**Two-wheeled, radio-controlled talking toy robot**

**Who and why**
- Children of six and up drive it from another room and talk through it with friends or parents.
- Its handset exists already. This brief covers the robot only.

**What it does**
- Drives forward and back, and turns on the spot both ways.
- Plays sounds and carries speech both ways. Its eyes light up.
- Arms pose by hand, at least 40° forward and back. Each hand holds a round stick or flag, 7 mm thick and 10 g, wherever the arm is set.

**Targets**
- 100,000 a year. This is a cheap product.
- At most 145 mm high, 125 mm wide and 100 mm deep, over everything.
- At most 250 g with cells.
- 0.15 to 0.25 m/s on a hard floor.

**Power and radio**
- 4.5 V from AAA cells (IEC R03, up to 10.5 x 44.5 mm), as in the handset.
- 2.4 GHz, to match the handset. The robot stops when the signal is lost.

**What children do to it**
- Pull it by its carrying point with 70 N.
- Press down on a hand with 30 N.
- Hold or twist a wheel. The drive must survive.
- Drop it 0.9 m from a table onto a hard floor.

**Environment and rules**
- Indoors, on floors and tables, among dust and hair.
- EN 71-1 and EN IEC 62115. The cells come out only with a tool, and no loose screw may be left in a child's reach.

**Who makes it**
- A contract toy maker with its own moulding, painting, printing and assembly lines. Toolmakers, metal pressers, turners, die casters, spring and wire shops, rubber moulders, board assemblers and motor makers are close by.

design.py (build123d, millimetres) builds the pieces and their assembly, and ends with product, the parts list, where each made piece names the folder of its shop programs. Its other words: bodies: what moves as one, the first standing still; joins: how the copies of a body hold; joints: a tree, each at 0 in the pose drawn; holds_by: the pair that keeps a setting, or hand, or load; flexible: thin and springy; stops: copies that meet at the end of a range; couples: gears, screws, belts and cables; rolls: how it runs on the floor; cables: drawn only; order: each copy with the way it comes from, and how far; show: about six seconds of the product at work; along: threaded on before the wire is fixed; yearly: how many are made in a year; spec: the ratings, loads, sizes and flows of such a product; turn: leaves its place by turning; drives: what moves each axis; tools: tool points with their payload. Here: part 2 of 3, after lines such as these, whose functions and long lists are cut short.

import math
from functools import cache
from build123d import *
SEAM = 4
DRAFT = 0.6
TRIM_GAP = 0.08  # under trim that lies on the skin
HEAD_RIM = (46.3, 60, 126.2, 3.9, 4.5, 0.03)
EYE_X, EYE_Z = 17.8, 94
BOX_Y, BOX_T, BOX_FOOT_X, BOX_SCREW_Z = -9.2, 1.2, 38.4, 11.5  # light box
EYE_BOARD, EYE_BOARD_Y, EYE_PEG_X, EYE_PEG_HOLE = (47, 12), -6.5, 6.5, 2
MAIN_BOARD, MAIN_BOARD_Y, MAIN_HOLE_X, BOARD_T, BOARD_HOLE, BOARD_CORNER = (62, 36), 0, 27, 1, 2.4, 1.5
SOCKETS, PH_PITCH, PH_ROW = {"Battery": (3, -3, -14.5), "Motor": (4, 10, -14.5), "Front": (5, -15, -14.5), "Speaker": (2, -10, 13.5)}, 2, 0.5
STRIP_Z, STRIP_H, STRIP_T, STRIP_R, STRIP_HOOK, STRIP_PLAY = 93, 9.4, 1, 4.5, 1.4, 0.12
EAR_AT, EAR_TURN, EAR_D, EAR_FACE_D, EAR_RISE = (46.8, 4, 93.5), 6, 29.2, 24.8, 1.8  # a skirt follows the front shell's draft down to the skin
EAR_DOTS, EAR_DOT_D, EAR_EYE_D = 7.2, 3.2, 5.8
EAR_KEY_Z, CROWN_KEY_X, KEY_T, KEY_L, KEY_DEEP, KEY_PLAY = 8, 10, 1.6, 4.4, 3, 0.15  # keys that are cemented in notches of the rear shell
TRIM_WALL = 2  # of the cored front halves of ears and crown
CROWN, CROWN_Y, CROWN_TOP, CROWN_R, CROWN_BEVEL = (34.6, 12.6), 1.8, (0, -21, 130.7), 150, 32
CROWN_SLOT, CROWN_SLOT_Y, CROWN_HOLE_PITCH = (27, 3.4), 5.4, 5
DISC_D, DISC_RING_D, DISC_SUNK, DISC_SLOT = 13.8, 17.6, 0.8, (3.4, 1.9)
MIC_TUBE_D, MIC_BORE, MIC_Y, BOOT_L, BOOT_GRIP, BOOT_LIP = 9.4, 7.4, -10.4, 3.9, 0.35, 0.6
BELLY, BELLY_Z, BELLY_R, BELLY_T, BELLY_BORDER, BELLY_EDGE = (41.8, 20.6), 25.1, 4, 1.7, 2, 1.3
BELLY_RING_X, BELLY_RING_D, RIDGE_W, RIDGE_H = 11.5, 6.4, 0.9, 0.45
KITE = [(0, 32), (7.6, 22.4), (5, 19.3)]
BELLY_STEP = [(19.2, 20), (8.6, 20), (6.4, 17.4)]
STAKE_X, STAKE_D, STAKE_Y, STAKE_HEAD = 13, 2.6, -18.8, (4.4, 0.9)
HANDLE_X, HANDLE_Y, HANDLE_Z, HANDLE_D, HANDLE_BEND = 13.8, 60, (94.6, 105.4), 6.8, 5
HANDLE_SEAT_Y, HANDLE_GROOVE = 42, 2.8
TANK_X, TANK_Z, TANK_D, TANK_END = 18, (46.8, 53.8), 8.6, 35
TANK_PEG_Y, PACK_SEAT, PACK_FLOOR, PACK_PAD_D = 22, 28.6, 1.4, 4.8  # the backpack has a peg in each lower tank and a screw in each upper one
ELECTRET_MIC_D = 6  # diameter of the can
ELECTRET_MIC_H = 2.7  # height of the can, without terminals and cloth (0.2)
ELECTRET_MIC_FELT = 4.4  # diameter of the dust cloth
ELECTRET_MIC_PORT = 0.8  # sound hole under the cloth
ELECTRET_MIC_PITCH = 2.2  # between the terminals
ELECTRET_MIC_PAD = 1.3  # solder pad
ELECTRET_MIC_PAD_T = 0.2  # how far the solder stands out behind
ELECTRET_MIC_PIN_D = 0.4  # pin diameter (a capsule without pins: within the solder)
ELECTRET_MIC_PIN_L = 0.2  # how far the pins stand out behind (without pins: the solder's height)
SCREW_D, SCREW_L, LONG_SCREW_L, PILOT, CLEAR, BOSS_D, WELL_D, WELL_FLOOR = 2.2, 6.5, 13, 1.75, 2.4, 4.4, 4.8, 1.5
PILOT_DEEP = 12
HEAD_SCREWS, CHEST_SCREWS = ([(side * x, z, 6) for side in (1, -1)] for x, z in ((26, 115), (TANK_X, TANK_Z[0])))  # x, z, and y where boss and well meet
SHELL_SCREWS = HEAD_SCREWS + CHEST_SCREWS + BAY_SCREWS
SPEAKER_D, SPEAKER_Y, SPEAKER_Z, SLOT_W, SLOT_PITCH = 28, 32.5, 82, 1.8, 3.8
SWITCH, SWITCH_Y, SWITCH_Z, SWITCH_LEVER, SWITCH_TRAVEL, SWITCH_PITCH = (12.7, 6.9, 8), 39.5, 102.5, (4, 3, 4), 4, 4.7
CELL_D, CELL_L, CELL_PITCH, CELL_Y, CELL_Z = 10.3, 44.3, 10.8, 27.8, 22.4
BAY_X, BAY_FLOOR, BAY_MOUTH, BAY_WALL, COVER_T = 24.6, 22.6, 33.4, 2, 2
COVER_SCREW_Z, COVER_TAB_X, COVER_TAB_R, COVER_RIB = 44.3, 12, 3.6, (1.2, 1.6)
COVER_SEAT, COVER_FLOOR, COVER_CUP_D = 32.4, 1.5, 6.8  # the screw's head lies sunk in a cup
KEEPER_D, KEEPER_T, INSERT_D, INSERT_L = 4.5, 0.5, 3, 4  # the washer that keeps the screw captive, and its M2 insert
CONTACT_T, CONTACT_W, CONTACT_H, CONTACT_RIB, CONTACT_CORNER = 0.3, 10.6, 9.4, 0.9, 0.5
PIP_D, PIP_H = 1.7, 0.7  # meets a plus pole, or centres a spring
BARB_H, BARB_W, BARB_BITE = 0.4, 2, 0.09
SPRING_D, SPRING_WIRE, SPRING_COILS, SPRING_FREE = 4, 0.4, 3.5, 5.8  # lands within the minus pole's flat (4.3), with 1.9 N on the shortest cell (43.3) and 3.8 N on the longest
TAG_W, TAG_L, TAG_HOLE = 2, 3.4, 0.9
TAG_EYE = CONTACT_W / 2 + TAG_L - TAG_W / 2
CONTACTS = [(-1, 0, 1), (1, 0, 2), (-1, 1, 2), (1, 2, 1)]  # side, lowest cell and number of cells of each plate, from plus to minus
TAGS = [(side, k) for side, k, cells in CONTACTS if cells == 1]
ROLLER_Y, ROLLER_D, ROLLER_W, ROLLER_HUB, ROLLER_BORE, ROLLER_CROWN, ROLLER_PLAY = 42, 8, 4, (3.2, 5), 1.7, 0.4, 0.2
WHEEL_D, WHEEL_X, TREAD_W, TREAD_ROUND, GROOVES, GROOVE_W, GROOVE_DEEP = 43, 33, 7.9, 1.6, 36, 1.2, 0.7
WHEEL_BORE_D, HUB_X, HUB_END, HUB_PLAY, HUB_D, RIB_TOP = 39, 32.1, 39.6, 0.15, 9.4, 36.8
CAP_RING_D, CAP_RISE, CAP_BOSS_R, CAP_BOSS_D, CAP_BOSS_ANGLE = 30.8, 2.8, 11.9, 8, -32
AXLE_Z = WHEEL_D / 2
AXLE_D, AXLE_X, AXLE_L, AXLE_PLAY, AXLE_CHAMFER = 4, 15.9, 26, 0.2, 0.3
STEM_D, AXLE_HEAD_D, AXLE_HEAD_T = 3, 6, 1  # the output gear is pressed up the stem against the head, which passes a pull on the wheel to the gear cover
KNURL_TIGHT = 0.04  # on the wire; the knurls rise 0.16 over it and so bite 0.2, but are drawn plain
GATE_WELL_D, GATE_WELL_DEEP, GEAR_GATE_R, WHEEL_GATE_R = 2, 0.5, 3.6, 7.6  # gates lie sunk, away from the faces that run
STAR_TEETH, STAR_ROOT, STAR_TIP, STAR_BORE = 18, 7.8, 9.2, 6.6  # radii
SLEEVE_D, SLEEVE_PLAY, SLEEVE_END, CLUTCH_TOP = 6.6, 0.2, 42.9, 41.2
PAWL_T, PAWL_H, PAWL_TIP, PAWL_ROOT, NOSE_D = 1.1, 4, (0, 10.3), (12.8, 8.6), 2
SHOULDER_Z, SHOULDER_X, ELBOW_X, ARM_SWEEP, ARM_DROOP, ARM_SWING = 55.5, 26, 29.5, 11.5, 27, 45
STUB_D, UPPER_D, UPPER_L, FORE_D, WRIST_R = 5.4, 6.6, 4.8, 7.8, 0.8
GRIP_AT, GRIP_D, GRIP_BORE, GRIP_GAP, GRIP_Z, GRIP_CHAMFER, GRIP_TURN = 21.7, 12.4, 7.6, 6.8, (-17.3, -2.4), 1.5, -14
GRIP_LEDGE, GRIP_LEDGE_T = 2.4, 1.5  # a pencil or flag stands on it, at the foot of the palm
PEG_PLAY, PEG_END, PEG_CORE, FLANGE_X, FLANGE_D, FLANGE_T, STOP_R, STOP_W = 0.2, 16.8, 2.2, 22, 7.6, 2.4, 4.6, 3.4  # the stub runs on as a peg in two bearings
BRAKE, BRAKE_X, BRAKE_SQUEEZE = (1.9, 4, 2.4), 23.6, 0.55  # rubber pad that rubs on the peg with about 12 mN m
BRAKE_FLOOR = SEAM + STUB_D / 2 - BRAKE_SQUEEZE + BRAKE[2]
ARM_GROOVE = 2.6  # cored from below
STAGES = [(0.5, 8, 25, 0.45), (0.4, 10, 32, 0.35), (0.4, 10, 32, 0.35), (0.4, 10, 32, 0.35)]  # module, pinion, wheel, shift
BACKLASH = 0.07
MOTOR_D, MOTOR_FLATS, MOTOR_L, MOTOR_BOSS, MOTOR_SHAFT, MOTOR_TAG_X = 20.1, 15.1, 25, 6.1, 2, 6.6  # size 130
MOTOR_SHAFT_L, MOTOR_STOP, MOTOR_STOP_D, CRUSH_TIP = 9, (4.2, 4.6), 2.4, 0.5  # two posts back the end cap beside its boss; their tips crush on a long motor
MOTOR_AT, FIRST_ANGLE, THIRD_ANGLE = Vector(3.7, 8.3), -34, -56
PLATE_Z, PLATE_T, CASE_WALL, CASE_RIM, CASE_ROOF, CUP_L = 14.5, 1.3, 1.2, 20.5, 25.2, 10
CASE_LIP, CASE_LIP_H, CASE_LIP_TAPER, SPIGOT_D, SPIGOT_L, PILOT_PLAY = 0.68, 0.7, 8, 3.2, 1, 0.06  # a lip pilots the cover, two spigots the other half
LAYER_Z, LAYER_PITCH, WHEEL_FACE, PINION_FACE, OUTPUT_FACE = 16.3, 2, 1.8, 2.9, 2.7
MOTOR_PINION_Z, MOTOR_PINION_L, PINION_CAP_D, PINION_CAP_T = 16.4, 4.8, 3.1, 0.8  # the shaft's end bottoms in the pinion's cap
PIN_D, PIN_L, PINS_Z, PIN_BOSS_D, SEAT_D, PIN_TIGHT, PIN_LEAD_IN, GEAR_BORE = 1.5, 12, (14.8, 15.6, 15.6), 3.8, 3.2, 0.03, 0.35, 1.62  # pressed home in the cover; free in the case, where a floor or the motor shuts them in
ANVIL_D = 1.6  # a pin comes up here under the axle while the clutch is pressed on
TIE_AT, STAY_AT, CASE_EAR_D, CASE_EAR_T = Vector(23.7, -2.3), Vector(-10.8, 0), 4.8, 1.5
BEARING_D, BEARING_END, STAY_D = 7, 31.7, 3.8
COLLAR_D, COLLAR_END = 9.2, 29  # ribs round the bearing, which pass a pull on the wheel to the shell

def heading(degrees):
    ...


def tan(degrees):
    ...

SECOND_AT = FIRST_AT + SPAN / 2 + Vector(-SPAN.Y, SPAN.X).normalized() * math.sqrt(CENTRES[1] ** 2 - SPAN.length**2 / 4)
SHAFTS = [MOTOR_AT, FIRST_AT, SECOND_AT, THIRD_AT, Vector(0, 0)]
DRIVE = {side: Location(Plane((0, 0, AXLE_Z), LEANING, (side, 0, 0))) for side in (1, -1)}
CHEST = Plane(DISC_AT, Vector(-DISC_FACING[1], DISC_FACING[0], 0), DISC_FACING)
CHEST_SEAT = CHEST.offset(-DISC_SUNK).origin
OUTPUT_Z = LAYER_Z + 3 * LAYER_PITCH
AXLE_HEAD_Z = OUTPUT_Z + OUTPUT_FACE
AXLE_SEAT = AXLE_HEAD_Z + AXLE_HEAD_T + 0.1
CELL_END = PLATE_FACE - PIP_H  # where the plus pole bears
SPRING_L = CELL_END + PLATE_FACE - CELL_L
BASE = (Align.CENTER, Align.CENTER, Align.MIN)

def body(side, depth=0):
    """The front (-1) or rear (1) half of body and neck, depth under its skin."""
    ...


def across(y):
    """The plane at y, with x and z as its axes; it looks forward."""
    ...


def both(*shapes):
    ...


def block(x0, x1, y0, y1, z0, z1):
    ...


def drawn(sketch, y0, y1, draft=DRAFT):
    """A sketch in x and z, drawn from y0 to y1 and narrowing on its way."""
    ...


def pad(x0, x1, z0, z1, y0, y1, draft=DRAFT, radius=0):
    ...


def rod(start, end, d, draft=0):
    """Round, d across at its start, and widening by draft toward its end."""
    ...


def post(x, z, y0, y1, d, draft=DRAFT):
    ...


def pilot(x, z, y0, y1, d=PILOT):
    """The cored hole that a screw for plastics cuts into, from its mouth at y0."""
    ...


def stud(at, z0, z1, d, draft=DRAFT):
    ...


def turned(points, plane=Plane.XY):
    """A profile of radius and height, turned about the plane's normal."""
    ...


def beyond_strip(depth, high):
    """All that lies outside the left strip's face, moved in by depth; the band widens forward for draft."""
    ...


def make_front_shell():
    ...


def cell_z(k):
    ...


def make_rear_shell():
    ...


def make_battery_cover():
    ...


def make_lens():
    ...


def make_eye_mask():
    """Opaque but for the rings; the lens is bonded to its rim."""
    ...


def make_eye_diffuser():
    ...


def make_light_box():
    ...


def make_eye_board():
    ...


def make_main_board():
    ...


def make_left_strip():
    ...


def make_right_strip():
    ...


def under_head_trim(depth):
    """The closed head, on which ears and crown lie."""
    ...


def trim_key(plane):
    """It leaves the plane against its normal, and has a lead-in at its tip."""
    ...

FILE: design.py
def make_left_ear():
    turn = heading(EAR_TURN)
    plane = Plane(EAR_AT, (-turn.Y, turn.X, 0), turn)
    with BuildPart() as disc:
        with BuildSketch(Plane.XZ):
            with BuildLine():
                Polyline((0, EAR_RISE + 0.5), (0, -4), (EAR_D / 2 + 0.55, -4), (EAR_D / 2, 0), (EAR_FACE_D / 2, EAR_RISE))
                ThreePointArc((EAR_FACE_D / 2, EAR_RISE), (EAR_FACE_D / 4, EAR_RISE + 0.375), (0, EAR_RISE + 0.5))
            make_face()
        revolve(axis=Axis.Z)
        with Locations((0, 0, EAR_RISE - 0.5)):
            Cone(EAR_EYE_D / 2 - 0.6, EAR_EYE_D / 2 + 0.2, 1.3, align=BASE, mode=Mode.SUBTRACT)
            with GridLocations(2 * EAR_DOTS, 1, 2, 1):
                Cone(EAR_DOT_D / 2 - 0.4, EAR_DOT_D / 2 + 0.2, 1.3, align=BASE, mode=Mode.SUBTRACT)
        add(turned([(0, EAR_RISE - 1), (2, EAR_RISE - 1), (1.5, EAR_RISE), (0, EAR_RISE + 0.2)]))
    with BuildPart() as tongue:  # reaches down into the strip's channel
        add(plane * disc.part)
        add(beyond_strip(-TRIM_GAP, STRIP_H - 0.4), mode=Mode.INTERSECT)
        add(block(40, 55, -20, EAR_AT[1] - EAR_FACE_D / 2 + 2, 0, 130), mode=Mode.INTERSECT)
    with BuildPart() as hollow:
        with BuildSketch(Plane.YZ.offset(HEAD_RIM[0] - 3)):
            with Locations(EAR_AT[1:]):
                Circle(EAR_D / 2 - TRIM_WALL)
            with Locations((SEAM - 3, EAR_AT[2])):
                Rectangle(EAR_D, EAR_D, align=(Align.MAX, Align.CENTER), mode=Mode.INTERSECT)
        extrude(amount=6, taper=2)
        split(bisect_by=plane.offset(EAR_RISE - TRIM_WALL), keep=Keep.BOTTOM)
    with BuildPart() as ear:
        add(plane * disc.part)
        add(under_head_trim(-TRIM_GAP), mode=Mode.SUBTRACT)
        add(tongue.part)
        add(hollow.part, mode=Mode.SUBTRACT)
        add([trim_key(Plane((HEAD_RIM[0], SEAM + KEY_PLAY + KEY_L / 2, EAR_AT[2] + dz), (0, 1, 0), (1, 0, 0))) for dz in (-EAR_KEY_Z, EAR_KEY_Z)])
    return ear.part


def make_right_ear():
    return mirror(make_left_ear(), Plane.YZ)


def gate_relief():
    """Under the crown panel, over what is left of the shells' gates."""
    return block(-3.5, 3.5, SEAM - 2, SEAM + 1.4, HEAD_RIM[2] - 2, HEAD_RIM[2] + 0.2)


def make_crown_panel():
    centre = Vector(CROWN_TOP) - Vector(0, 0, CROWN_R)
    with BuildPart() as slot:
        with BuildSketch(Plane.XY.offset(120)):
            with Locations((0, CROWN_SLOT_Y)):
                SlotOverall(*CROWN_SLOT)
        extrude(amount=15)
        add(Solid.make_sphere(CROWN_R - 0.6, across(0).shift_origin((0, 0, 0)).move(Location(centre))), mode=Mode.SUBTRACT)
    with BuildPart() as hollow:
        with BuildSketch(Plane.XY.offset(123)):
            with Locations((0, CROWN_Y - 2.4)):
                RectangleRounded(CROWN[0] - 1, CROWN[1] / 2, 1)
        extrude(amount=7, taper=2)
        add(Solid.make_sphere(CROWN_R - TRIM_WALL, Plane(centre, (1, 0, 0), (0, -1, 0))), mode=Mode.INTERSECT)
    with BuildPart() as crown:
        spread = 2 * 7 * tan(CROWN_BEVEL)
        for z, more in ((122, spread), (131, -spread * 2 / 7)):
            with BuildSketch(Plane.XY.offset(z)):
                with Locations((0, CROWN_Y - more / 8)):
                    Rectangle(CROWN[0] + more, CROWN[1] + more * 0.75)
        loft(ruled=True)
        add(Solid.make_sphere(CROWN_R, Plane(centre, (1, 0, 0), (0, -1, 0))), mode=Mode.INTERSECT)
        add(slot.part, mode=Mode.SUBTRACT)
        add(block(-30, 30, SEAM + 5, 20, 120, 135), mode=Mode.SUBTRACT)  # a land for the gate
        with BuildSketch(Plane.XY.offset(120)):
            with Locations((0, CROWN_SLOT_Y)):
                with GridLocations(CROWN_HOLE_PITCH, 1, 4, 1):
                    SlotOverall(3, 1.6)
        extrude(amount=15, mode=Mode.SUBTRACT)
        add(under_head_trim(-TRIM_GAP), mode=Mode.SUBTRACT)
        add([hollow.part, gate_relief()], mode=Mode.SUBTRACT)
        add(both(trim_key(Plane((CROWN_KEY_X, SEAM + KEY_PLAY + KEY_L / 2, HEAD_RIM[2] - 0.3), (0, 1, 0), (0, 0, 1)))))
    return crown.part


def make_chest_disc():
    x, y, z = CHEST_SEAT
    with BuildPart() as tube:  # holds the microphone
        add(post(x, z, MIC_Y + BOOT_L, y - 6, MIC_TUBE_D))
        add(post(x, z, MIC_Y, MIC_Y + BOOT_L, MIC_BORE, 0), mode=Mode.SUBTRACT)
        add(post(x, z, y - 6, MIC_Y, MIC_BORE - 2), mode=Mode.SUBTRACT)
        split(bisect_by=CHEST.offset(-DISC_SUNK), keep=Keep.BOTTOM)
    with BuildPart() as disc:
        add(turned([(0, -DISC_SUNK), (DISC_D / 2, -DISC_SUNK), (DISC_D / 2 - 0.65, 0.1), (DISC_D / 2 - 1.7, 0.8), (0, 0.9)], CHEST))
        add(tube.part)
        with BuildSketch(across(MIC_Y)):
            with Locations((x, z + 0.5)):
                SlotOverall(*DISC_SLOT)
        extrude(amount=10, mode=Mode.SUBTRACT)
    return disc.part


def make_mic_boot():
    """Stretched over the capsule, with a lip behind it."""
    with BuildPart() as boot:
        with Locations((0, 0, -BOOT_LIP)):
            Cylinder(MIC_BORE / 2 + 0.03, BOOT_L + BOOT_LIP, align=BASE)
        chamfer(boot.edges().group_by(Axis.Z)[-1], 0.3)
        Cylinder((ELECTRET_MIC_D - BOOT_GRIP) / 2, ELECTRET_MIC_H, align=BASE, mode=Mode.SUBTRACT)
        Hole(ELECTRET_MIC_FELT / 2 + 0.3)
    return boot.part


def on_belly(x, z, depth):
    """The point of the belly's skin, depth under it, that lies before x and z."""
    return min((p for p, _ in body(-1, depth).find_intersection_points(Axis((x, -50, z), (0, 1, 0)))), key=lambda p: p.Y)


def make_belly_panel(staked=True):
    with BuildSketch() as field:  # sunk, but for its border and the raised figures
        with Locations((0, BELLY_Z)):
            RectangleRounded(BELLY[0] - 2 * BELLY_BORDER, BELLY[1] - 2 * BELLY_BORDER, BELLY_R - BELLY_BORDER)
        with Locations((BELLY_RING_X, BELLY_Z), (-BELLY_RING_X, BELLY_Z)):
            Circle(BELLY_RING_D / 2, mode=Mode.SUBTRACT)
            Circle(BELLY_RING_D / 2 - RIDGE_W)
        kite = Polygon(*KITE[::-1], *[(-x, z) for x, z in KITE[1:]], align=None, mode=Mode.SUBTRACT)
        offset(kite, -RIDGE_W, mode=Mode.ADD)
        step = BELLY_STEP + [(-x, z) for x, z in BELLY_STEP[::-1]]
        Polygon(*step, *[(x * 1.04, z - RIDGE_W) for x, z in step[::-1]], align=None, mode=Mode.SUBTRACT)
    with BuildPart() as panel:
        with BuildSketch(across(-10)):
            with Locations((0, BELLY_Z)):
                RectangleRounded(*BELLY, BELLY_R)
        extrude(amount=20)
        add(body(-1, -BELLY_T - RIDGE_H), mode=Mode.INTERSECT)
        fillet(panel.faces().sort_by(Axis.Y)[0].edges(), BELLY_EDGE)
        add([sunk - body(-1, -BELLY_T) for sunk in drawn(field.sketch, -30, -15, 0).solids()], mode=Mode.SUBTRACT)
        add(body(-1, -TRIM_GAP), mode=Mode.SUBTRACT)
        head_d, head_h = STAKE_HEAD
        end = STAKE_Y + (head_h if staked else head_h * (head_d / STAKE_D) ** 2)
        add(both(post(STAKE_X, BELLY_Z, on_belly(STAKE_X, BELLY_Z, 0).Y - 0.9, end, STAKE_D, 0)))
        if staked:
            add(both(post(STAKE_X, BELLY_Z, STAKE_Y, end, head_d, 0)))
    return panel.part


def make_handle():
    low, high = HANDLE_Z
    knee = HANDLE_Y - HANDLE_BEND
    corners = [(HANDLE_X, knee, low), (HANDLE_X, HANDLE_Y, low), (HANDLE_X, HANDLE_Y, high), (0, HANDLE_Y, high)]
    with BuildPart() as half:
        with BuildLine() as path:
            a = TangentArc(corners[0], (HANDLE_X, HANDLE_Y, low + HANDLE_BEND), tangent=(0, 1, 0))
            b = Line(a @ 1, (HANDLE_X, HANDLE_Y, high - HANDLE_BEND))
            c = TangentArc(b @ 1, (HANDLE_X - HANDLE_BEND, HANDLE_Y, high), tangent=(0, 0, 1))
            Line(c @ 1, corners[3])
        with BuildSketch(Plane(corners[0], (1, 0, 0), (0, 1, 0))):
            Circle(HANDLE_D / 2)
        sweep(path=path.wire())
        add(post(HANDLE_X, low, knee, HANDLE_SEAT_Y, HANDLE_D, -DRAFT))
    with BuildSketch() as groove:  # cored from behind
        with BuildLine() as line:
            FilletPolyline((HANDLE_X, low), (HANDLE_X, high), (-HANDLE_X, high), (-HANDLE_X, low), radius=HANDLE_BEND)
        SlotArc(line.wire(), HANDLE_GROOVE)
    with BuildPart() as handle:
        add(both(half.solid()))
        add(drawn(groove.sketch, HANDLE_Y + HANDLE_D, HANDLE_Y - 1.4), mode=Mode.SUBTRACT)
        add(both(post(HANDLE_X, low, knee - 1.5, HANDLE_Y, HANDLE_GROOVE - 0.6), pilot(HANDLE_X, low, HANDLE_SEAT_Y, knee - 3)), mode=Mode.SUBTRACT)
        for at, way in ((c @ 0.7, c % 0.7), ((HANDLE_X, HANDLE_Y, (low + high) / 2), (0, 0, 1))):  # joint lines
            add(both(Solid.make_torus(HANDLE_D / 2 + 0.05, 0.25, Plane(at, z_dir=way))), mode=Mode.SUBTRACT)
    return handle.part


def make_backpack():
    low, high = TANK_Z
    with BuildPart() as tank:
        with BuildSketch(Plane.XZ) as profile:
            Polygon((0, 0), (TANK_D / 2 + 0.15, 0), (TANK_D / 2 - 0.05, 18), (0, 18), align=None)
            fillet(profile.vertices().group_by(Axis.Y)[-1].sort_by(Axis.X)[-1], 3.2)
        revolve(axis=Axis.Z)
    with BuildPart() as pack:
        for z in TANK_Z:
            add(both(Plane((TANK_X, TANK_END - 18, z), (1, 0, 0), (0, 1, 0)) * tank.solid()))
        add(pad(-TANK_X, TANK_X, high - 3.4, high + 3.4, 20, TANK_END - 1.6))
        add(body(1, -TRIM_GAP), mode=Mode.SUBTRACT)
        add(pad(-TANK_X + 4, TANK_X - 4, high - 1.9, high + 1.9, 20, TANK_END - 3.1), mode=Mode.SUBTRACT)
        add(both(post(TANK_X, high, PACK_SEAT, 18, PACK_PAD_D + 0.2), post(TANK_X, high, PACK_SEAT + PACK_FLOOR, TANK_END + 1, BOSS_D + 0.1), post(TANK_X, high, PACK_SEAT, TANK_END, CLEAR, 0)), mode=Mode.SUBTRACT)
        mouth = WELL_D + 2 * (TANK_PEG_Y - CHEST_SCREWS[0][2] - WELL_FLOOR) * tan(0.5) - 0.2
        add(both(post(TANK_X, low, TANK_PEG_Y + 0.4, TANK_END - 4, mouth, 0.5), post(TANK_X, low, TANK_PEG_Y + 0.4, TANK_PEG_Y, mouth, -30)))  # pegs that locate it in two screw wells
        add(both(post(TANK_X, low, TANK_END - 2.2, TANK_PEG_Y - 1, 2.6)), mode=Mode.SUBTRACT)
    return pack.part


# ---------------------------------------------------------------- arms

def make_left_arm():
    """About the bend just outside the shoulder, with x along the peg."""
    down = Vector(heading(-ARM_DROOP).X, 0, heading(-ARM_DROOP).Y)
    low, high = GRIP_Z
    mid, r, bore = -(GRIP_AT - GRIP_D / 2) * tan(ARM_DROOP), GRIP_D / 2, GRIP_BORE / 2
    lean = (high - low) / 2 * tan(0.8)
    grip = turned([(bore, low), (r - GRIP_CHAMFER * 0.7, low), (r - lean, low + GRIP_CHAMFER), (r, mid), (r - lean, high - GRIP_CHAMFER), (r - GRIP_CHAMFER, high),
                   (bore + (high - low) * tan(DRAFT), high)], Plane((GRIP_AT, 0, 0), (1, 0, 0)))
    with BuildPart() as limb:
        Sphere(UPPER_D / 2)
        add([rod((0, 0, 0), down * (UPPER_L + 1), UPPER_D - 0.04), rod(down * UPPER_L, down * (UPPER_L + 0.5), UPPER_D + 0.1, 45), rod(down * (UPPER_L + 0.5), down * GRIP_AT, FORE_D)])
        add(rod((GRIP_AT, 0, low - 1), (GRIP_AT, 0, high + 1), GRIP_D - 2), mode=Mode.SUBTRACT)
        add(grip)
        fillet(limb.edges(Select.NEW), WRIST_R)
        add(rod((GRIP_AT, 0, low), (GRIP_AT, 0, low + GRIP_LEDGE_T), GRIP_BORE + 1) & block(GRIP_AT - r, GRIP_AT - bore + GRIP_LEDGE, -r, r, low, high))
        with BuildSketch(Plane((GRIP_AT, 0, 0), heading(GRIP_TURN + 90), heading(GRIP_TURN))):
            w = GRIP_GAP / 2
            Polygon((w, mid), (w + 0.2, high + 1), (-w - 0.2, high + 1), (-w, mid), (-w - 0.2, low - 1), (w + 0.2, low - 1), align=None)
        extrude(amount=GRIP_D, mode=Mode.SUBTRACT)
    with BuildPart() as groove:
        with BuildSketch(Plane.XY.offset(-16)):
            with Locations(((GRIP_AT - r - 0.6) / 2, 0)):
                SlotOverall(GRIP_AT - r - 0.2, ARM_GROOVE + 0.3)
        extrude(amount=17.5, taper=0.8)
        split(bisect_by=Plane((0, 0, 1.5), z_dir=(-down.Z, 0, down.X)), keep=Keep.BOTTOM)
    with BuildPart() as arm:
        add(limb.part.rotate(Axis.Z, ARM_SWEEP))
        add(rod((0, 0, 0), (PEG_END - ELBOW_X, 0, 0), STUB_D))
        with BuildSketch(Plane((FLANGE_X - 0.2 - ELBOW_X, 0, 0), (0, 0, 1), (-1, 0, 0))):  # flange, and the lug that meets the stops
            Circle(FLANGE_D / 2)
            with Locations((STOP_R / 2, 0)):
                SlotCenterToCenter(STOP_R, STOP_W)
        extrude(amount=FLANGE_T)
        add([groove.part.rotate(Axis.Z, ARM_SWEEP), peg_core()], mode=Mode.SUBTRACT)
    return arm.part


def peg_core(more=0):
    return rod((-1.6, 0, 0), (PEG_END - ELBOW_X - 1 - 20 * more, 0, 0), PEG_CORE + more, DRAFT)


def make_right_arm():
    return mirror(make_left_arm(), Plane.YZ)


def make_friction_pad():
    """Its foot is narrowed, which leads it in and leaves it room to bulge."""
    w, h = BRAKE[0] / 2 + 0.05, BRAKE[1] / 2 + 0.05
    with BuildPart() as rubber:
        with BuildSketch(Plane.YZ):
            Polygon((-h + 0.9, 0), (h - 0.9, 0), (h, 1.2), (h, BRAKE[2]), (-h, BRAKE[2]), (-h, 1.2), align=None)
        extrude(amount=w, both=True)
    return rubber.part


# ---------------------------------------------------------------- wheels

def gate_well(r, z, inward=1):
    """A dimple in the face at z, so that what is left of the gate stands below it."""
    return stud(Vector(r, 0), z + inward * GATE_WELL_DEEP, z - inward * 0.01, GATE_WELL_D, 15)

def make_wheel():
    """z is the distance from the robot's middle."""
    r, out, bore = WHEEL_D / 2, WHEEL_X + TREAD_W, WHEEL_BORE_D / 2
    lean, hole, web = TREAD_W * tan(DRAFT), (SLEEVE_D + SLEEVE_PLAY) / 2, HUB_X + 1.2
    with BuildPart() as groove:
        with BuildSketch(Plane.XY.offset(WHEEL_X - 1)):
            with Locations((r - GROOVE_DEEP + 1, 0)):
                Trapezoid(GROOVE_W + 0.7, 2.2, 80, rotation=90)
        extrude(amount=TREAD_W + 2, taper=0.5)
    with BuildPart() as star:  # of the clutch
        for z, more in ((web, lean), (HUB_END, 0)):
            with BuildSketch(Plane.XY.offset(z)):
                Polygon(*[heading(90 + 180 * k / STAR_TEETH) * ((STAR_TIP if k % 2 else STAR_ROOT) + more * 1.2) for k in range(2 * STAR_TEETH)], align=None)
        loft(ruled=True)
        add(stud(Vector(), web - 1, HUB_END + 1, 2 * STAR_BORE), mode=Mode.SUBTRACT)
    with BuildPart() as wheel:
        with BuildSketch(Plane.XZ):
            with BuildLine():
                inner, outer = (r - lean, WHEEL_X + TREAD_ROUND), (r, out - TREAD_ROUND)
                TangentArc(inner, (r - 1.1, WHEEL_X), tangent=(-0.05, -1))
                Line(inner, outer)
                TangentArc(outer, (r - 0.7, out), tangent=(-0.05, 1))
                Polyline((r - 0.7, out), (bore + 0.3, out), (bore, out - 0.3), (bore - lean, WHEEL_X + 1.2), (12, HUB_X + 1.3), (HUB_D / 2 + lean, HUB_X + 1.3), (HUB_D / 2, HUB_END),
                         (hole + 0.3, HUB_END), (hole + lean, HUB_END - 0.3), (hole, HUB_X), (12, HUB_X), (r - 1.1, WHEEL_X))
            make_face()
        revolve(axis=Axis.Z)
        add(star.part)
        add(gate_well(WHEEL_GATE_R, HUB_X), mode=Mode.SUBTRACT)
        with BuildSketch(Plane.XY.offset(web)):  # ribs
            with PolarLocations((bore + HUB_D / 2) / 2, 6):
                Rectangle(bore - HUB_D / 2 + 1, 1.1)
        extrude(amount=RIB_TOP - web, taper=DRAFT)
        with PolarLocations(0, GROOVES, start_angle=180 / GROOVES):
            add(groove.part, mode=Mode.SUBTRACT)
    return wheel.part


def make_wheel_face():
    seat, r, ring, bore = WHEEL_X + TREAD_W, WHEEL_D / 2 - 0.65, CAP_RING_D / 2, WHEEL_BORE_D / 2 - 0.05
    top = seat + CAP_RISE
    with BuildPart() as face:
        with BuildSketch(Plane.XZ):
            with BuildLine():
                TangentArc((0, top + 0.9), (ring, top), tangent=(1, 0))
                Polyline((ring, top), (r - 1.5, seat + 1.45), (r - 1.2, seat + 1.1), (r - 0.6, seat + 1.1))
                TangentArc((r - 0.6, seat + 1.1), (r, seat + 0.5), tangent=(1, 0))
                Polyline((r, seat + 0.5), (r, seat), (bore, seat), (bore, seat - 2.1), (bore - 0.3, seat - 2.5), (0, seat - 2.5), (0, top + 0.9))
            make_face()
        revolve(axis=Axis.Z)
        with Locations((0, 0, top + 0.05)):
            Torus(ring, 0.4, mode=Mode.SUBTRACT)
        at = Vector(CAP_BOSS_R, 0)
        add(stud(at, top - 0.9, top + 0.25, CAP_BOSS_D + 2.2, -20))
        add(stud(at, top + 0.1, top + 1.2, CAP_BOSS_D + 1.4, 30), mode=Mode.SUBTRACT)
        with BuildSketch(Plane((CAP_BOSS_R, 0, top), (1, 0, 0), (0, -1, 0))):
            with BuildLine():
                TangentArc((0, 1.7), (CAP_BOSS_D / 2, 0), tangent=(1, 0))
                Polyline((0, 1.7), (0, 0), (CAP_BOSS_D / 2, 0))
            make_face()
        revolve(axis=Axis((CAP_BOSS_R, 0, 0), (0, 0, 1)))
        add(turned([(0, seat - 3), (bore - 1.2, seat - 3), (bore - 1.3, seat + 0.2), (ring, top - 1.4), (ring / 2, top - 0.75), (0, top - 0.55)]), mode=Mode.SUBTRACT)
    return face.part


def make_clutch():
    """Pressed on until the axle bottoms in it. The wheel sits on its sleeve, with its spokes shut in between the hub and the wheel face."""
    crest = heading(90 - 180 / STAR_TEETH) * STAR_TIP - Vector(0, STAR_ROOT)
    seat = STAR_ROOT + NOSE_D / 2 * crest.length / crest.X
    tip, root, spoke = Vector(PAWL_TIP), Vector(PAWL_ROOT), HUB_END + HUB_PLAY
    foot, hole, r = HUB_X + 0.2, (AXLE_D - KNURL_TIGHT) / 2, SLEEVE_D / 2
    with BuildSketch() as outline:
        SlotCenterPoint((tip + root) / 2, root, PAWL_T + 0.04)
        SlotCenterPoint((0, (seat + tip.Y) / 2), (0, seat), NOSE_D)
        with Locations(root):
            Circle(1.5)
    with BuildPart() as pawl:
        add([raised(outline.face(), CLUTCH_TOP, CLUTCH_TOP - PAWL_H), raised(belt_round([(Vector(), r + 0.3), (root, 1.2)]), CLUTCH_TOP, spoke, 0)])
    with BuildPart() as clutch:
        add([pawl.part, pawl.part.rotate(Axis.Z, 180), stud(Vector(), spoke, CLUTCH_TOP, HUB_D, 0)])
        add([stud(Vector(), foot, spoke, SLEEVE_D), stud(Vector(), CLUTCH_TOP, SLEEVE_END, SLEEVE_D, 0)])
        add([stud(Vector(), foot, AXLE_X + AXLE_L, 2 * hole, 0), bore_lead_in(2 * hole, foot, size=0.3)], mode=Mode.SUBTRACT)
    return clutch.part


def axle_profile():
    """Radius and height, from the stem's end to the journal's."""
    stem, head, r, c, foot = STEM_D / 2, AXLE_HEAD_D / 2, AXLE_D / 2, AXLE_CHAMFER, AXLE_HEAD_Z - AXLE_X
    top = foot + AXLE_HEAD_T
    return [(0, 0), (stem - 0.2, 0), (stem, c), (stem, foot), (head - 0.2, foot), (head, foot + 0.2), (head, top - 0.2), (head - 0.2, top), (r, top), (r, AXLE_L - c), (r - c, AXLE_L), (0, AXLE_L)]


def make_axle():
    with BuildPart() as axle:
        with BuildSketch(Plane.XZ):
            Polygon(*axle_profile(), align=None)
        revolve(axis=Axis.Z)
    return axle.part


# ---------------------------------------------------------------- gearbox

def tip_radius(module, teeth, shift):
    return module * (teeth / 2 + 1 + shift - 0.2 * (teeth < 12))


def gear_outline(module, teeth, shift):
    """Involute teeth of 20 degrees; the first points along x."""
    angle = math.radians(20)
    pitch = module * teeth / 2
    base, root, tip = pitch * math.cos(angle), pitch - module * (1.25 - shift), tip_radius(module, teeth, shift)
    involute = lambda a: math.tan(a) - a
    thick = (module * (math.pi / 2 + 2 * shift * math.tan(angle)) - BACKLASH / 2) / (2 * pitch)
    half = lambda r: math.degrees(thick + involute(angle) - involute(math.acos(min(base / r, 1))))
    start = max(base, root + 0.05)
    radii = (root, start, (start + tip) / 2, tip)
    edges = []
    for k in range(teeth):
        turn = 360 * k / teeth
        rise, fall = ([heading(turn + way * half(r)) * r for r in radii] for way in (-1, 1))
        edges += [Edge.make_line(*rise[:2]), Edge.make_three_point_arc(*rise[1:]), Edge.make_three_point_arc(rise[3], heading(turn) * tip, fall[3]),
                  Edge.make_three_point_arc(*fall[:0:-1]), Edge.make_line(fall[1], fall[0]),
                  Edge.make_three_point_arc(fall[0], heading(turn + 180 / teeth) * root, heading(turn + 360 / teeth - half(root)) * root)]
    return Face(Wire(edges))


def pinion_teeth(stage, z, face):
    module, teeth, _, shift = STAGES[stage]
    return Solid.extrude(gear_outline(module, teeth, shift).translate((0, 0, z)), (0, 0, face))


def wheel_teeth(stage, z, face):
    module, _, teeth, shift = STAGES[stage]
    return Solid.extrude(gear_outline(module, teeth, -shift).translate((0, 0, z)), (0, 0, face))


def gear_turns():
    """How far each shaft is turned, from motor to axle, so that its teeth mesh."""
    turns = [0]
    for (_, pinion, wheel, _), a, b in zip(STAGES, SHAFTS, SHAFTS[1:]):
        line = math.degrees(math.atan2((b - a).Y, (b - a).X))
        turns.append(line + 180 + 180 / wheel - (turns[-1] - line) * pinion / wheel)
    return turns


def bore_lead_in(d, z, inward=1, size=0.2, at=Vector()):
    return stud(at, z + inward * size, z - inward * 0.01, d, 45)


def make_motor_pinion():
    deep, bore = PLATE_Z + MOTOR_SHAFT_L - MOTOR_PINION_Z, MOTOR_SHAFT - 0.05
    with BuildPart() as pinion:
        add([pinion_teeth(0, 0, MOTOR_PINION_L), stud(Vector(), deep + PINION_CAP_T, MOTOR_PINION_L, PINION_CAP_D)])
        add([stud(Vector(), 0, deep, bore, 0), bore_lead_in(bore, 0)], mode=Mode.SUBTRACT)
    return pinion.part


def compound_gear(stage):
    """The wheel of this stage, and the pinion of the next."""
    with BuildPart() as gear:
        add([wheel_teeth(stage, 0, WHEEL_FACE), pinion_teeth(stage + 1, WHEEL_FACE, PINION_FACE)])
        Hole(GEAR_BORE / 2)
        add([bore_lead_in(GEAR_BORE, 0), bore_lead_in(GEAR_BORE, WHEEL_FACE + PINION_FACE, -1), gate_well(GEAR_GATE_R, 0)], mode=Mode.SUBTRACT)
    return gear.part


def make_first_gear():
    return compound_gear(0)


def make_middle_gear():
    return compound_gear(1)


def make_output_gear():
    with BuildPart() as gear:
        add(wheel_teeth(3, 0, OUTPUT_FACE))
        Hole((STEM_D - KNURL_TIGHT) / 2)
        add([bore_lead_in(STEM_D - KNURL_TIGHT, OUTPUT_FACE, -1), gate_well(GEAR_GATE_R, 0)], mode=Mode.SUBTRACT)
    return gear.part


def belt_round(circles):
    """The outline of a band laid round circles (centre, radius), which are listed anticlockwise."""
    normals = []
    for (a, ra), (b, rb) in zip(circles, circles[1:] + circles[:1]):
        normals.append(math.degrees(math.atan2((b - a).Y, (b - a).X) - math.acos((ra - rb) / (b - a).length)))
    edges = []
    for k, (at, r) in enumerate(circles):
        (to, reach), start, end = circles[(k + 1) % len(circles)], normals[k - 1], normals[k]
        edges.append(Edge.make_three_point_arc(*(at + heading(start + (end - start) % 360 * f) * r for f in (0, 0.5, 1))))
        edges.append(Edge.make_line(at + heading(end) * r, to + heading(end) * reach))
    return Face(Wire(edges))


def gear_room(more):
    radii = [tip_radius(*STAGES[0][:2], STAGES[0][3]) + 0.5] + [tip_radius(m, wheel, -shift) for m, _, wheel, shift in STAGES]
    return belt_round([(at, r + 0.45 + more) for at, r in zip(SHAFTS, radii)][::-1])


def motor_outline(more):
    with BuildSketch() as outline:
        with Locations(MOTOR_AT):
            Circle(MOTOR_D / 2 + more)
            Rectangle(2 * MOTOR_D, MOTOR_FLATS + 2 * more, mode=Mode.INTERSECT)
    return outline.face()


def raised(face, z0, z1, draft=DRAFT):
    face = face.translate((0, 0, z0))
    return Solid.extrude_taper(face if face.normal_at().Z * (z1 - z0) > 0 else -face, (0, 0, z1 - z0), draft)


def opposite(at):
    """Where a feature of the other half of the gearbox arrives."""
    return Vector(at.X, -at.Y)


def case_ear(at, z0, z1):
    return raised(belt_round([(at, CASE_EAR_D / 2), (at - (at - (SECOND_AT if at.X > 0 else Vector())).normalized() * 2.4, CASE_EAR_D / 2 + 0.3)]), z0, z1)


def make_gear_case():
    floor = PLATE_Z + PLATE_T
    with BuildPart() as case:
        with BuildSketch(Plane.XY.offset(PLATE_Z)):
            add([gear_room(CASE_WALL + 0.1), motor_outline(CASE_WALL + 0.15)])
            add(belt_round([(STAY_AT, 2.5), (Vector(-2, 0), 5.5)]))
            add(belt_round([(TIE_AT, 2.2), (opposite(TIE_AT), 2.5), (Vector(15, 0), 6)]))
        extrude(amount=PLATE_T, taper=DRAFT)
        add([raised(gear_room(CASE_WALL + 0.05), floor, CASE_RIM), case_ear(TIE_AT, PLATE_Z, CASE_RIM), case_ear(STAY_AT, floor, CASE_RIM)])
        add(raised(gear_room(CASE_LIP), CASE_RIM, CASE_RIM + CASE_LIP_H, CASE_LIP_TAPER))
        add(raised(gear_room(0.05), CASE_RIM + CASE_LIP_H, floor), mode=Mode.SUBTRACT)
        add(raised(motor_outline(CASE_WALL + 0.1), PLATE_Z, PLATE_Z - CUP_L, 0.5))  # the motor's cup
        add(raised(motor_outline(0.14), PLATE_Z - CUP_L, PLATE_Z, 0.5), mode=Mode.SUBTRACT)
        add(raised(Face.make_rect(ANVIL_D + 0.8, 2.4), PLATE_Z - CUP_L, PLATE_Z), mode=Mode.SUBTRACT)
        cap = MOTOR_L - PLATE_Z
        for side in (1, -1):  # these back the other half's motor
            at = opposite(MOTOR_AT) + Vector(side * MOTOR_STOP[0], MOTOR_STOP[1])
            add([stud(at, cap + CRUSH_TIP, PLATE_Z, MOTOR_STOP_D), stud(at, cap, cap + CRUSH_TIP, 0.6, 25)])
        add([stud(opposite(TIE_AT), -PLATE_Z, PLATE_Z, BOSS_D - 0.2, 0.5), stud(opposite(TIE_AT), -PLATE_Z - SPIGOT_L, -PLATE_Z, SPIGOT_D, 0)])
        add(stud(STAY_AT, PLATE_Z, 0, STAY_D, -0.5))  # the two stays butt in the middle
        for k, at in enumerate(SHAFTS[1:4]):  # each boss carries its gear, and is slim enough to stand beside the wheel before it
            top = LAYER_Z + k * LAYER_PITCH - 0.1
            add(stud(at, top, floor, SEAT_D, 0.5))
            add([stud(at, PINS_Z[k] - 0.3, top, PIN_D + PILOT_PLAY, 0), bore_lead_in(PIN_D + PILOT_PLAY, top, -1, PIN_LEAD_IN, at)], mode=Mode.SUBTRACT)
        bore, mouth = STEM_D + AXLE_PLAY, CASE_RIM - 0.4
        add(stud(Vector(), mouth, floor, bore + 2))
        add([stud(Vector(), mouth, floor, bore, -0.5), bore_lead_in(bore - 0.02, mouth, -1, PIN_LEAD_IN), stud(Vector(), PLATE_Z - 1, floor + 1, ANVIL_D, 0)], mode=Mode.SUBTRACT)
        add([stud(MOTOR_AT, PLATE_Z - 1, floor + 1, MOTOR_BOSS + 0.1, 0), stud(opposite(MOTOR_AT), PLATE_Z + 0.5, PLATE_Z, MOTOR_SHAFT + 0.5, 5)], mode=Mode.SUBTRACT)  # the own motor's boss, the other's shaft
        add([stud(TIE_AT, PLATE_Z, PLATE_Z + SPIGOT_L + 0.2, SPIGOT_D + PILOT_PLAY, 0), bore_lead_in(SPIGOT_D + PILOT_PLAY, PLATE_Z, 1, 0.3, TIE_AT)], mode=Mode.SUBTRACT)
        add([stud(TIE_AT, PLATE_Z - 1, CASE_RIM + 1, CLEAR, 0.5), stud(STAY_AT, CASE_RIM, CASE_RIM - PILOT_DEEP, PILOT, -0.5),
             stud(opposite(TIE_AT), -PLATE_Z - SPIGOT_L, PILOT_DEEP - PLATE_Z - SPIGOT_L, PILOT, -0.5), stud(opposite(TIE_AT), 1, floor + 1, 1.9, 0.5)], mode=Mode.SUBTRACT)
    return case.part


def make_gear_cover():
    top, bore = CASE_ROOF + CASE_WALL, AXLE_D + AXLE_PLAY
    with BuildPart() as cover:
        add([raised(gear_room(CASE_WALL + 0.05), CASE_RIM, top), case_ear(TIE_AT, CASE_RIM, CASE_RIM + CASE_EAR_T), case_ear(STAY_AT, CASE_RIM, CASE_RIM + CASE_EAR_T)])
        add([raised(gear_room(0.05), CASE_RIM, CASE_ROOF), raised(gear_room(CASE_LIP + PILOT_PLAY), CASE_RIM, CASE_RIM + CASE_LIP_H + 0.1, CASE_LIP_TAPER)], mode=Mode.SUBTRACT)
        for k, (at, z) in enumerate(zip(SHAFTS[1:4], PINS_Z)):
            mouth = LAYER_Z + k * LAYER_PITCH + WHEEL_FACE + PINION_FACE + 0.1
            add([stud(at, mouth, CASE_ROOF + 0.5, PIN_BOSS_D - 0.4), stud(at, z + PIN_L + 0.8, top, PIN_BOSS_D)])
            add([stud(at, mouth, z + PIN_L, PIN_D - PIN_TIGHT, 0), bore_lead_in(PIN_D - PIN_TIGHT, mouth, at=at)], mode=Mode.SUBTRACT)
        add([stud(Vector(), BEARING_END, top, BEARING_D - 0.15, 0.5), stud(Vector(), AXLE_SEAT + CASE_WALL, top, COLLAR_D + 0.2)])
        with BuildSketch(Plane.XY.offset(top)):
            with PolarLocations(COLLAR_D / 2 - 1, 6):
                Rectangle(2, 1.2)
        extrude(amount=COLLAR_END - top)
        add([stud(Vector(), CASE_RIM, AXLE_SEAT, AXLE_HEAD_D + 0.4, 0), stud(Vector(), CASE_RIM, BEARING_END + 1, bore, 0), bore_lead_in(bore, AXLE_SEAT, size=0.3)], mode=Mode.SUBTRACT)
        add([stud(TIE_AT, CASE_RIM - 1, top, CLEAR, 0), stud(STAY_AT, CASE_RIM - 1, top, CLEAR, 0)], mode=Mode.SUBTRACT)
    return cover.part


# ---------------------------------------------------------------- cell contacts: x up the bay, z toward the cell

def contact(cells):
    """A plate over two cells, or over one with a solder tag; the upper cell lies at x = 0."""
    t, length = CONTACT_T, CONTACT_H + (cells - 1) * CELL_PITCH
    with BuildPart() as plate:
        with BuildSketch():
            with Locations((CONTACT_H / 2 - length / 2, 0)):
                RectangleRounded(length, CONTACT_W, CONTACT_CORNER)
            for end, out in ((CONTACT_H / 2, 1), (CONTACT_H / 2 - length, -1)):  # barbs that bite into the slot
                Polygon((end, -out * BARB_W / 2), (end + out * BARB_H, 0), (end, out * BARB_W / 2), align=None)
            if cells == 1:
                with Locations((0, (CONTACT_W + TAG_L - 2) / 2)):
                    RectangleRounded(TAG_W, TAG_L + 2, CONTACT_CORNER)
                with Locations((0, TAG_EYE)):
                    Circle(TAG_HOLE / 2, mode=Mode.SUBTRACT)
        extrude(amount=t)
        for z, mode in ((t, Mode.ADD), (0, Mode.SUBTRACT)):
            with Locations(*[(-k * CELL_PITCH, 0, z) for k in range(cells)]):
                Cone(PIP_D / 2 + PIP_H, PIP_D / 2, PIP_H, align=BASE, mode=mode)
    return plate.part


def make_link_contact():
    return contact(2)


def make_end_contact():
    return contact(1)


def make_cell_spring():
    """The room that its coils take up on a cell."""
    with BuildPart() as spring:
        Cylinder(SPRING_D / 2, SPRING_L, align=BASE)
        Hole(SPRING_D / 2 - SPRING_WIRE)
    return spring.part


# ---------------------------------------------------------------- bought parts

def make_motor():
    top = Align.CENTER, Align.CENTER, Align.MAX
    with BuildPart() as motor:
        for z, length, less in ((0, MOTOR_L - 5, 0), (5 - MOTOR_L, 5, 1)):  # can, end cap
            with BuildSketch(Plane.XY.offset(z)):
                Circle((MOTOR_D - less) / 2)
                Rectangle(MOTOR_D + 1, MOTOR_FLATS - less, mode=Mode.INTERSECT)
            extrude(amount=-length)
        fillet(motor.faces().sort_by(Axis.Z)[-1].edges(), 0.9)
        Cylinder(MOTOR_BOSS / 2, 1.6, align=BASE)
        Cylinder(MOTOR_SHAFT / 2 + 0.02, 5.2, mode=Mode.SUBTRACT)
        with Locations((0, 0, -MOTOR_L)):
            Cylinder(MOTOR_BOSS / 2, 1.5, align=top)
            with GridLocations(2 * MOTOR_TAG_X, 1, 2, 1):
                Box(0.4, 2, 3, align=top)
    return motor.part


def make_motor_shaft():
    with BuildPart() as shaft:
        with Locations((0, 0, -2.5)):
            Cylinder(MOTOR_SHAFT / 2, MOTOR_SHAFT_L + 2.5, align=BASE)
        chamfer(shaft.edges().group_by(Axis.Z)[-1], 0.2)
    return shaft.part


def make_capacitor():
    """A ceramic disc with its leads bent to the motor's tags, in the motor's frame."""
    z = -MOTOR_L - 1.5
    with BuildPart() as capacitor:
        with Locations((0, 5.6, z)):
            Cylinder(2.1, 2)
        fillet(capacitor.edges().filter_by(GeomType.CIRCLE), 0.7)
        with BuildSketch(Plane.XY.offset(z)):
            Polygon((1, 5.2), (MOTOR_TAG_X - 0.2, 1), (MOTOR_TAG_X + 0.2, 1), (MOTOR_TAG_X + 0.2, 1.3), (1, 5.8), align=None)
            mirror(about=Plane.YZ)
        extrude(amount=0.2, both=True)
    return capacitor.part


def make_gear_pin():
    with BuildPart() as pin:
        Cylinder(PIN_D / 2, PIN_L, align=BASE)
        chamfer(pin.edges().filter_by(GeomType.CIRCLE), 0.15)
    return pin.part


def pan_screw(d, length, head_d, head_h, tip):
    with BuildPart() as screw:
        add(turned([(0, -length), (d / 2 - tip[0], -length), (d / 2, tip[1] - length), (d / 2, 0), (head_d / 2, 0), (head_d / 2, head_h * 0.55), (head_d / 3, head_h), (0, head_h)]))
        with BuildSketch(Plane.XY.offset(head_h)):
            Rectangle(2.2, 0.5)
            Rectangle(0.5, 2.2)
        extrude(amount=-1, mode=Mode.SUBTRACT)
    return screw.part


def make_screw():
    return pan_screw(SCREW_D, SCREW_L, 4.2, 1.8, (0.9, 1.76))


def make_long_screw():
    return pan_screw(SCREW_D, LONG_SCREW_L, 4.2, 1.8, (0.9, 1.76))


def make_cover_screw():
    return pan_screw(2, 6, 4, 1.6, (0.25, 0.25))


def make_cover_insert():
    with BuildPart() as insert:
        Cylinder(INSERT_D / 2, INSERT_L, align=(Align.CENTER, Align.CENTER, Align.MAX))
        Hole(1)
    return insert.part


def make_keeper():
    """Its bore is drawn as stretched over the thread."""
    with BuildPart() as washer:
        Cylinder(KEEPER_D / 2, KEEPER_T, align=BASE)
        Hole(1)
    return washer.part


def make_cell():
    r = CELL_D / 2
    with BuildPart() as cell:
        add(turned([(0, 0), (r - 0.4, 0), (r, 0.5), (r, CELL_L - 1.7), (r - 0.4, CELL_L - 1.2), (1.85, CELL_L - 1.2), (1.85, CELL_L), (0, CELL_L)]))
    return cell.part


def make_speaker():
    r = SPEAKER_D / 2
    with BuildPart() as speaker:
        add(turned([(0, -5), (6.75, -5), (6.75, -3.1), (11.4, -3.1), (11.7, -1.1), (r, -1.1), (r, 0), (r - 2, 0), (r - 2, -0.6), (11.2, -0.6), (11, -2.6), (0, -2.6)]))
        with Locations((0, -8.9, -3.4)):
            Box(5.1, 3.6, 0.6)  # terminals
    return speaker.part


def make_speaker_cone():
    with BuildPart() as cone:
        add(turned([(0, -0.8), (4.9, -2), (9.2, -0.6), (11.98, -0.6), (11.98, -0.35), (9.2, -0.35), (4.9, -1.75), (0, -0.55)]))
    return cone.part


def make_electret_mic_can():
    with BuildPart() as can:
        Cylinder(ELECTRET_MIC_D / 2, ELECTRET_MIC_H, align=(Align.CENTER, Align.CENTER, Align.MIN))
        fillet(can.edges().group_by(Axis.Z)[-1], 0.25)
        fillet(can.edges().group_by(Axis.Z)[0], 0.15)  # the edge is rolled over the board
        Cylinder(ELECTRET_MIC_D / 2 - 0.6, 0.2, align=(Align.CENTER, Align.CENTER, Align.MIN), mode=Mode.SUBTRACT)
        with Locations((0, 0, 0.2)):
            Cylinder(ELECTRET_MIC_D / 2 - 0.2, ELECTRET_MIC_H - 0.4, align=(Align.CENTER, Align.CENTER, Align.MIN), mode=Mode.SUBTRACT)
        with Locations((0, 0, ELECTRET_MIC_H)):
            Cylinder(ELECTRET_MIC_PORT / 2, 1, mode=Mode.SUBTRACT)
    return can.part


def make_electret_mic_cloth():
    with BuildPart() as cloth:
        with Locations((0, 0, ELECTRET_MIC_H)):
            Cylinder(ELECTRET_MIC_FELT / 2, 0.2, align=(Align.CENTER, Align.CENTER, Align.MIN))
    return cloth.part


def make_electret_mic_board():
    with BuildPart() as board:
        with Locations((0, 0, 0.2)):
            Cylinder(ELECTRET_MIC_D / 2 - 0.2, 0.4, align=(Align.CENTER, Align.CENTER, Align.MIN))
    return board.part


def make_electret_mic_terminals():
    with BuildPart() as terminals:
        with Locations((-ELECTRET_MIC_PITCH / 2, 0, 0.2), (ELECTRET_MIC_PITCH / 2, 0, 0.2)):
            Cylinder(ELECTRET_MIC_PAD / 2, ELECTRET_MIC_PAD_T + 0.2, align=(Align.CENTER, Align.CENTER, Align.MAX))
            Cylinder(ELECTRET_MIC_PIN_D / 2, ELECTRET_MIC_PIN_L + 0.2, align=(Align.CENTER, Align.CENTER, Align.MAX))
        with Locations((ELECTRET_MIC_PITCH / 2, 0, 0.2)):  # the track that joins ground to the can
            Box(ELECTRET_MIC_D / 2 - 0.6 - ELECTRET_MIC_PITCH / 2, ELECTRET_MIC_PAD / 2, 0.05, align=(Align.MIN, Align.CENTER, Align.MAX))
    return terminals.part


def make_switch():
    with BuildPart() as switch:
        Box(*SWITCH, align=BASE)
        with Locations((0, 0, SWITCH[2])):
            Box(SWITCH_LEVER[0] + SWITCH_TRAVEL + 0.2, SWITCH_LEVER[1] + 0.2, 2, mode=Mode.SUBTRACT)
        with Locations((0, 0, -1.2)):
            with GridLocations(SWITCH_PITCH, 1, 3, 1):
                Box(1.2, 0.4, 4)
    return switch.part


def make_switch_lever():
    with BuildPart() as lever:
        with Locations((-SWITCH_TRAVEL / 2, 0, SWITCH[2] - 0.95)):
            Box(*SWITCH_LEVER[:2], SWITCH_LEVER[2] + 0.95, align=BASE)
    return lever.part


def make_socket(name):
    """JST B2B-PH-K to B5B-PH-K."""
    # its pins, soldered in the board, are left undrawn
    row = (SOCKETS[name][0] - 1) * PH_PITCH
    with BuildPart() as socket:
        Box(row + 3.9, 4.5, 6, align=BASE)
        with Locations((0, 0, 1.5)):
            Box(row + 2.9, 3.5, 5, align=BASE, mode=Mode.SUBTRACT)
            with Locations((0, -2, 0)):
                Box(row - 0.8, 1, 5, align=BASE, mode=Mode.SUBTRACT)  # keyway
    return socket.part


def make_plug(name):
    """JST PHR-2 to PHR-5."""
    pins = SOCKETS[name][0]
    row = (pins - 1) * PH_PITCH
    with BuildPart() as plug:
        Box(row + 2.94, 3.54, 4.5, align=BASE)
        with Locations((0, -1.9, 0)):
            Box(row - 1, 0.6, 4.5, align=BASE)  # key
        with Locations((0, 0, 4.5)):
            Box(row + 3.8, 4.5, 1.8, align=BASE)
        with Locations((0, PH_ROW, 6.3)):
            with GridLocations(PH_PITCH, 1, pins, 1):
                Hole(0.6, 2)
    return plug.part


# ---------------------------------------------------------------- places

def facing(at, way, x_dir=(1, 0, 0)):
    return Location(Plane(at, x_dir, way))


FORWARD, REARWARD = (0, -1, 0), (0, 1, 0)
HERE = Location()
SIDES = (1, -1)
TURNS = gear_turns()
MAIN = facing((0, MAIN_BOARD_Y, EYE_Z), REARWARD, (-1, 0, 0))
EYES = facing((0, EYE_BOARD_Y + BOARD_T, EYE_Z), FORWARD)
SPEAKER_AT = facing((0, SPEAKER_Y, SPEAKER_Z), REARWARD)
SWITCH_AT = facing((0, SWITCH_Y - SWITCH[2], SWITCH_Z), REARWARD)
MIC_AT = facing((CHEST_SEAT.X, MIC_Y + BOOT_L, CHEST_SEAT.Z), FORWARD, (-1, 0, 0))
ROLLER_AT = facing((0, ROLLER_Y, ROLLER_D / 2), (1, 0, 0), REARWARD)
MOTORS = {side: DRIVE[side] * Pos(MOTOR_AT.X, MOTOR_AT.Y, PLATE_Z) for side in SIDES}
AXLES = {side: facing((0, 0, AXLE_Z), (side, 0, 0), (0, heading(CAP_BOSS_ANGLE).X, heading(CAP_BOSS_ANGLE).Y)) for side in SIDES}


def on_board(name, z=0):
    return MAIN * Pos(*SOCKETS[name][1:], BOARD_T + z)


def on_shaft(side, k, z):
    return DRIVE[side] * Location((SHAFTS[k].X, SHAFTS[k].Y, z), (0, 0, TURNS[k]))


def in_bay(side, k, up=1):
    return facing((side * BAY_X, CELL_Y, cell_z(k)), (-side, 0, 0), (0, 0, up))


def in_drive(side, at, z):
    return DRIVE[side] * Pos(at.X, at.Y, z)


if __name__ == "__main__":
    wheel, wheel_face, axle, gear_case, gear_cover = make_wheel(), make_wheel_face(), make_axle(), make_gear_case(), make_gear_cover()
    pinion, first_gear, middle_gear, output_gear, gear_pin = make_motor_pinion(), make_first_gear(), make_middle_gear(), make_output_gear(), make_gear_pin()
    motor, motor_shaft, capacitor, cell, link_contact = make_motor(), make_motor_shaft(), make_capacitor(), make_cell(), make_link_contact()
    screw, long_screw, friction_pad = make_screw(), make_long_screw(), make_friction_pad()
    clutch, end_contact, cell_spring = make_clutch(), make_end_contact(), make_cell_spring()
    assembly = Compound(children=[
        HERE * make_front_shell(),  # Front shell-1
        HERE * make_rear_shell(),  # Rear shell-1
        HERE * make_lens(),  # Face lens-1
        HERE * make_eye_mask(),  # Eye mask-1
        HERE * make_eye_diffuser(),  # Eye diffuser-1
        HERE * make_light_box(),  # Light box-1
        EYES * make_eye_board(),  # Eye board-1
        MAIN * make_main_board(),  # Main board-1
        on_board("Battery") * make_socket("Battery"),  # Battery socket-1
        on_board("Battery", 1.5) * make_plug("Battery"),  # Battery plug-1
        on_board("Motor") * make_socket("Motor"),  # Motor socket-1
        on_board("Motor", 1.5) * make_plug("Motor"),  # Motor plug-1
        on_board("Front") * make_socket("Front"),  # Front socket-1
        on_board("Front", 1.5) * make_plug("Front"),  # Front plug-1
        on_board("Speaker") * make_socket("Speaker"),  # Speaker socket-1
        on_board("Speaker", 1.5) * make_plug("Speaker"),  # Speaker plug-1
        HERE * make_left_strip(),  # Left strip-1
        HERE * make_right_strip(),  # Right strip-1
        HERE * make_left_ear(),  # Left ear-1
        HERE * make_right_ear(),  # Right ear-1
        HERE * make_crown_panel(),  # Crown panel-1
        HERE * make_chest_disc(),  # Chest disc-1
        MIC_AT * make_mic_boot(),  # Microphone boot-1
        MIC_AT * make_electret_mic_can(),  # Microphone-1
        MIC_AT * make_electret_mic_cloth(),  # Microphone cloth-1
        MIC_AT * make_electret_mic_board(),  # Microphone board-1
        MIC_AT * make_electret_mic_terminals(),  # Microphone terminals-1
        HERE * make_belly_panel(),  # Belly panel-1
        HERE * make_handle(),  # Handle-1
        HERE * make_backpack(),  # Backpack-1
        SPEAKER_AT * make_speaker(),  # Speaker-1
        SPEAKER_AT * make_speaker_cone(),  # Speaker cone-1
        SWITCH_AT * make_switch(),  # Switch-1
        SWITCH_AT * make_switch_lever(),  # Switch lever-1
        Pos(ELBOW_X, SEAM, SHOULDER_Z) * make_left_arm(),  # Left arm-1
        Pos(-ELBOW_X, SEAM, SHOULDER_Z) * make_right_arm(),  # Right arm-1
        *[facing((side * BRAKE_X, BRAKE_FLOOR, SHOULDER_Z), FORWARD) * friction_pad for side in SIDES],  # Friction pad
        *[AXLES[side] * wheel for side in SIDES],  # Wheel
        *[AXLES[side] * wheel_face for side in SIDES],  # Wheel face
        *[AXLES[side] * clutch for side in SIDES],  # Clutch
        *[AXLES[side] * Pos(0, 0, AXLE_X) * axle for side in SIDES],  # Axle
        *[DRIVE[side] * gear_case for side in SIDES],  # Gear case
        *[DRIVE[side] * gear_cover for side in SIDES],  # Gear cover
        *[MOTORS[side] * motor for side in SIDES],  # Motor
        *[MOTORS[side] * motor_shaft for side in SIDES],  # Motor shaft
        *[MOTORS[side] * capacitor for side in SIDES],  # Motor capacitor
        *[on_shaft(side, 0, MOTOR_PINION_Z) * pinion for side in SIDES],  # Motor pinion
        *[on_shaft(side, 1, LAYER_Z) * first_gear for side in SIDES],  # First gear
        *[on_shaft(side, k, LAYER_Z + (k - 1) * LAYER_PITCH) * middle_gear for side in SIDES for k in (2, 3)],  # Middle gear
        *[on_shaft(side, 4, OUTPUT_Z) * output_gear for side in SIDES],  # Output gear
        *[on_shaft(side, k, z) * gear_pin for side in SIDES for k, z in enumerate(PINS_Z, 1)],  # Gear pin
        *[in_drive(side, TIE_AT, CASE_RIM + CASE_EAR_T) * long_screw for side in SIDES],  # Tie screw
        *[in_drive(side, STAY_AT, CASE_RIM + CASE_EAR_T) * screw for side in SIDES],  # Gearbox screw
        *[facing((x, y + WELL_FLOOR, z), REARWARD) * screw for x, z, y in SHELL_SCREWS],  # Shell screw
        *[facing((0, BOX_Y + BOX_T, EYE_Z + side * BOX_SCREW_Z), REARWARD) * screw for side in SIDES],  # Face screw
        *[facing((x, y + BOARD_T, EYE_Z), REARWARD) * screw for x, y in ((0, EYE_BOARD_Y), (MAIN_HOLE_X, MAIN_BOARD_Y), (-MAIN_HOLE_X, MAIN_BOARD_Y))],  # Board screw
        *[facing((side * HANDLE_X, HANDLE_SEAT_Y - WELL_FLOOR, HANDLE_Z[0]), FORWARD) * screw for side in SIDES],  # Handle screw
        *[facing((side * TANK_X, PACK_SEAT + PACK_FLOOR, TANK_Z[1]), REARWARD) * screw for side in SIDES],  # Backpack screw
        *[in_bay(side, k, -side) * end_contact for side, k in TAGS],  # End contact
        *[in_bay(side, k + 1) * link_contact for side, k, cells in CONTACTS if cells == 2],  # Link contact
        *[in_bay(side, k) * Pos(0, 0, CONTACT_T) * cell_spring for k, side in enumerate((1, -1, 1))],  # Cell spring
        *[facing((side * (CELL_END - CELL_L), CELL_Y, cell_z(k)), (side, 0, 0), (0, 0, 1)) * cell for k, side in enumerate((-1, 1, -1))],  # Cell
        HERE * make_battery_cover(),  # Battery cover-1
        facing((0, COVER_SEAT + COVER_FLOOR, COVER_SCREW_Z), REARWARD) * make_cover_screw(),  # Cover screw-1
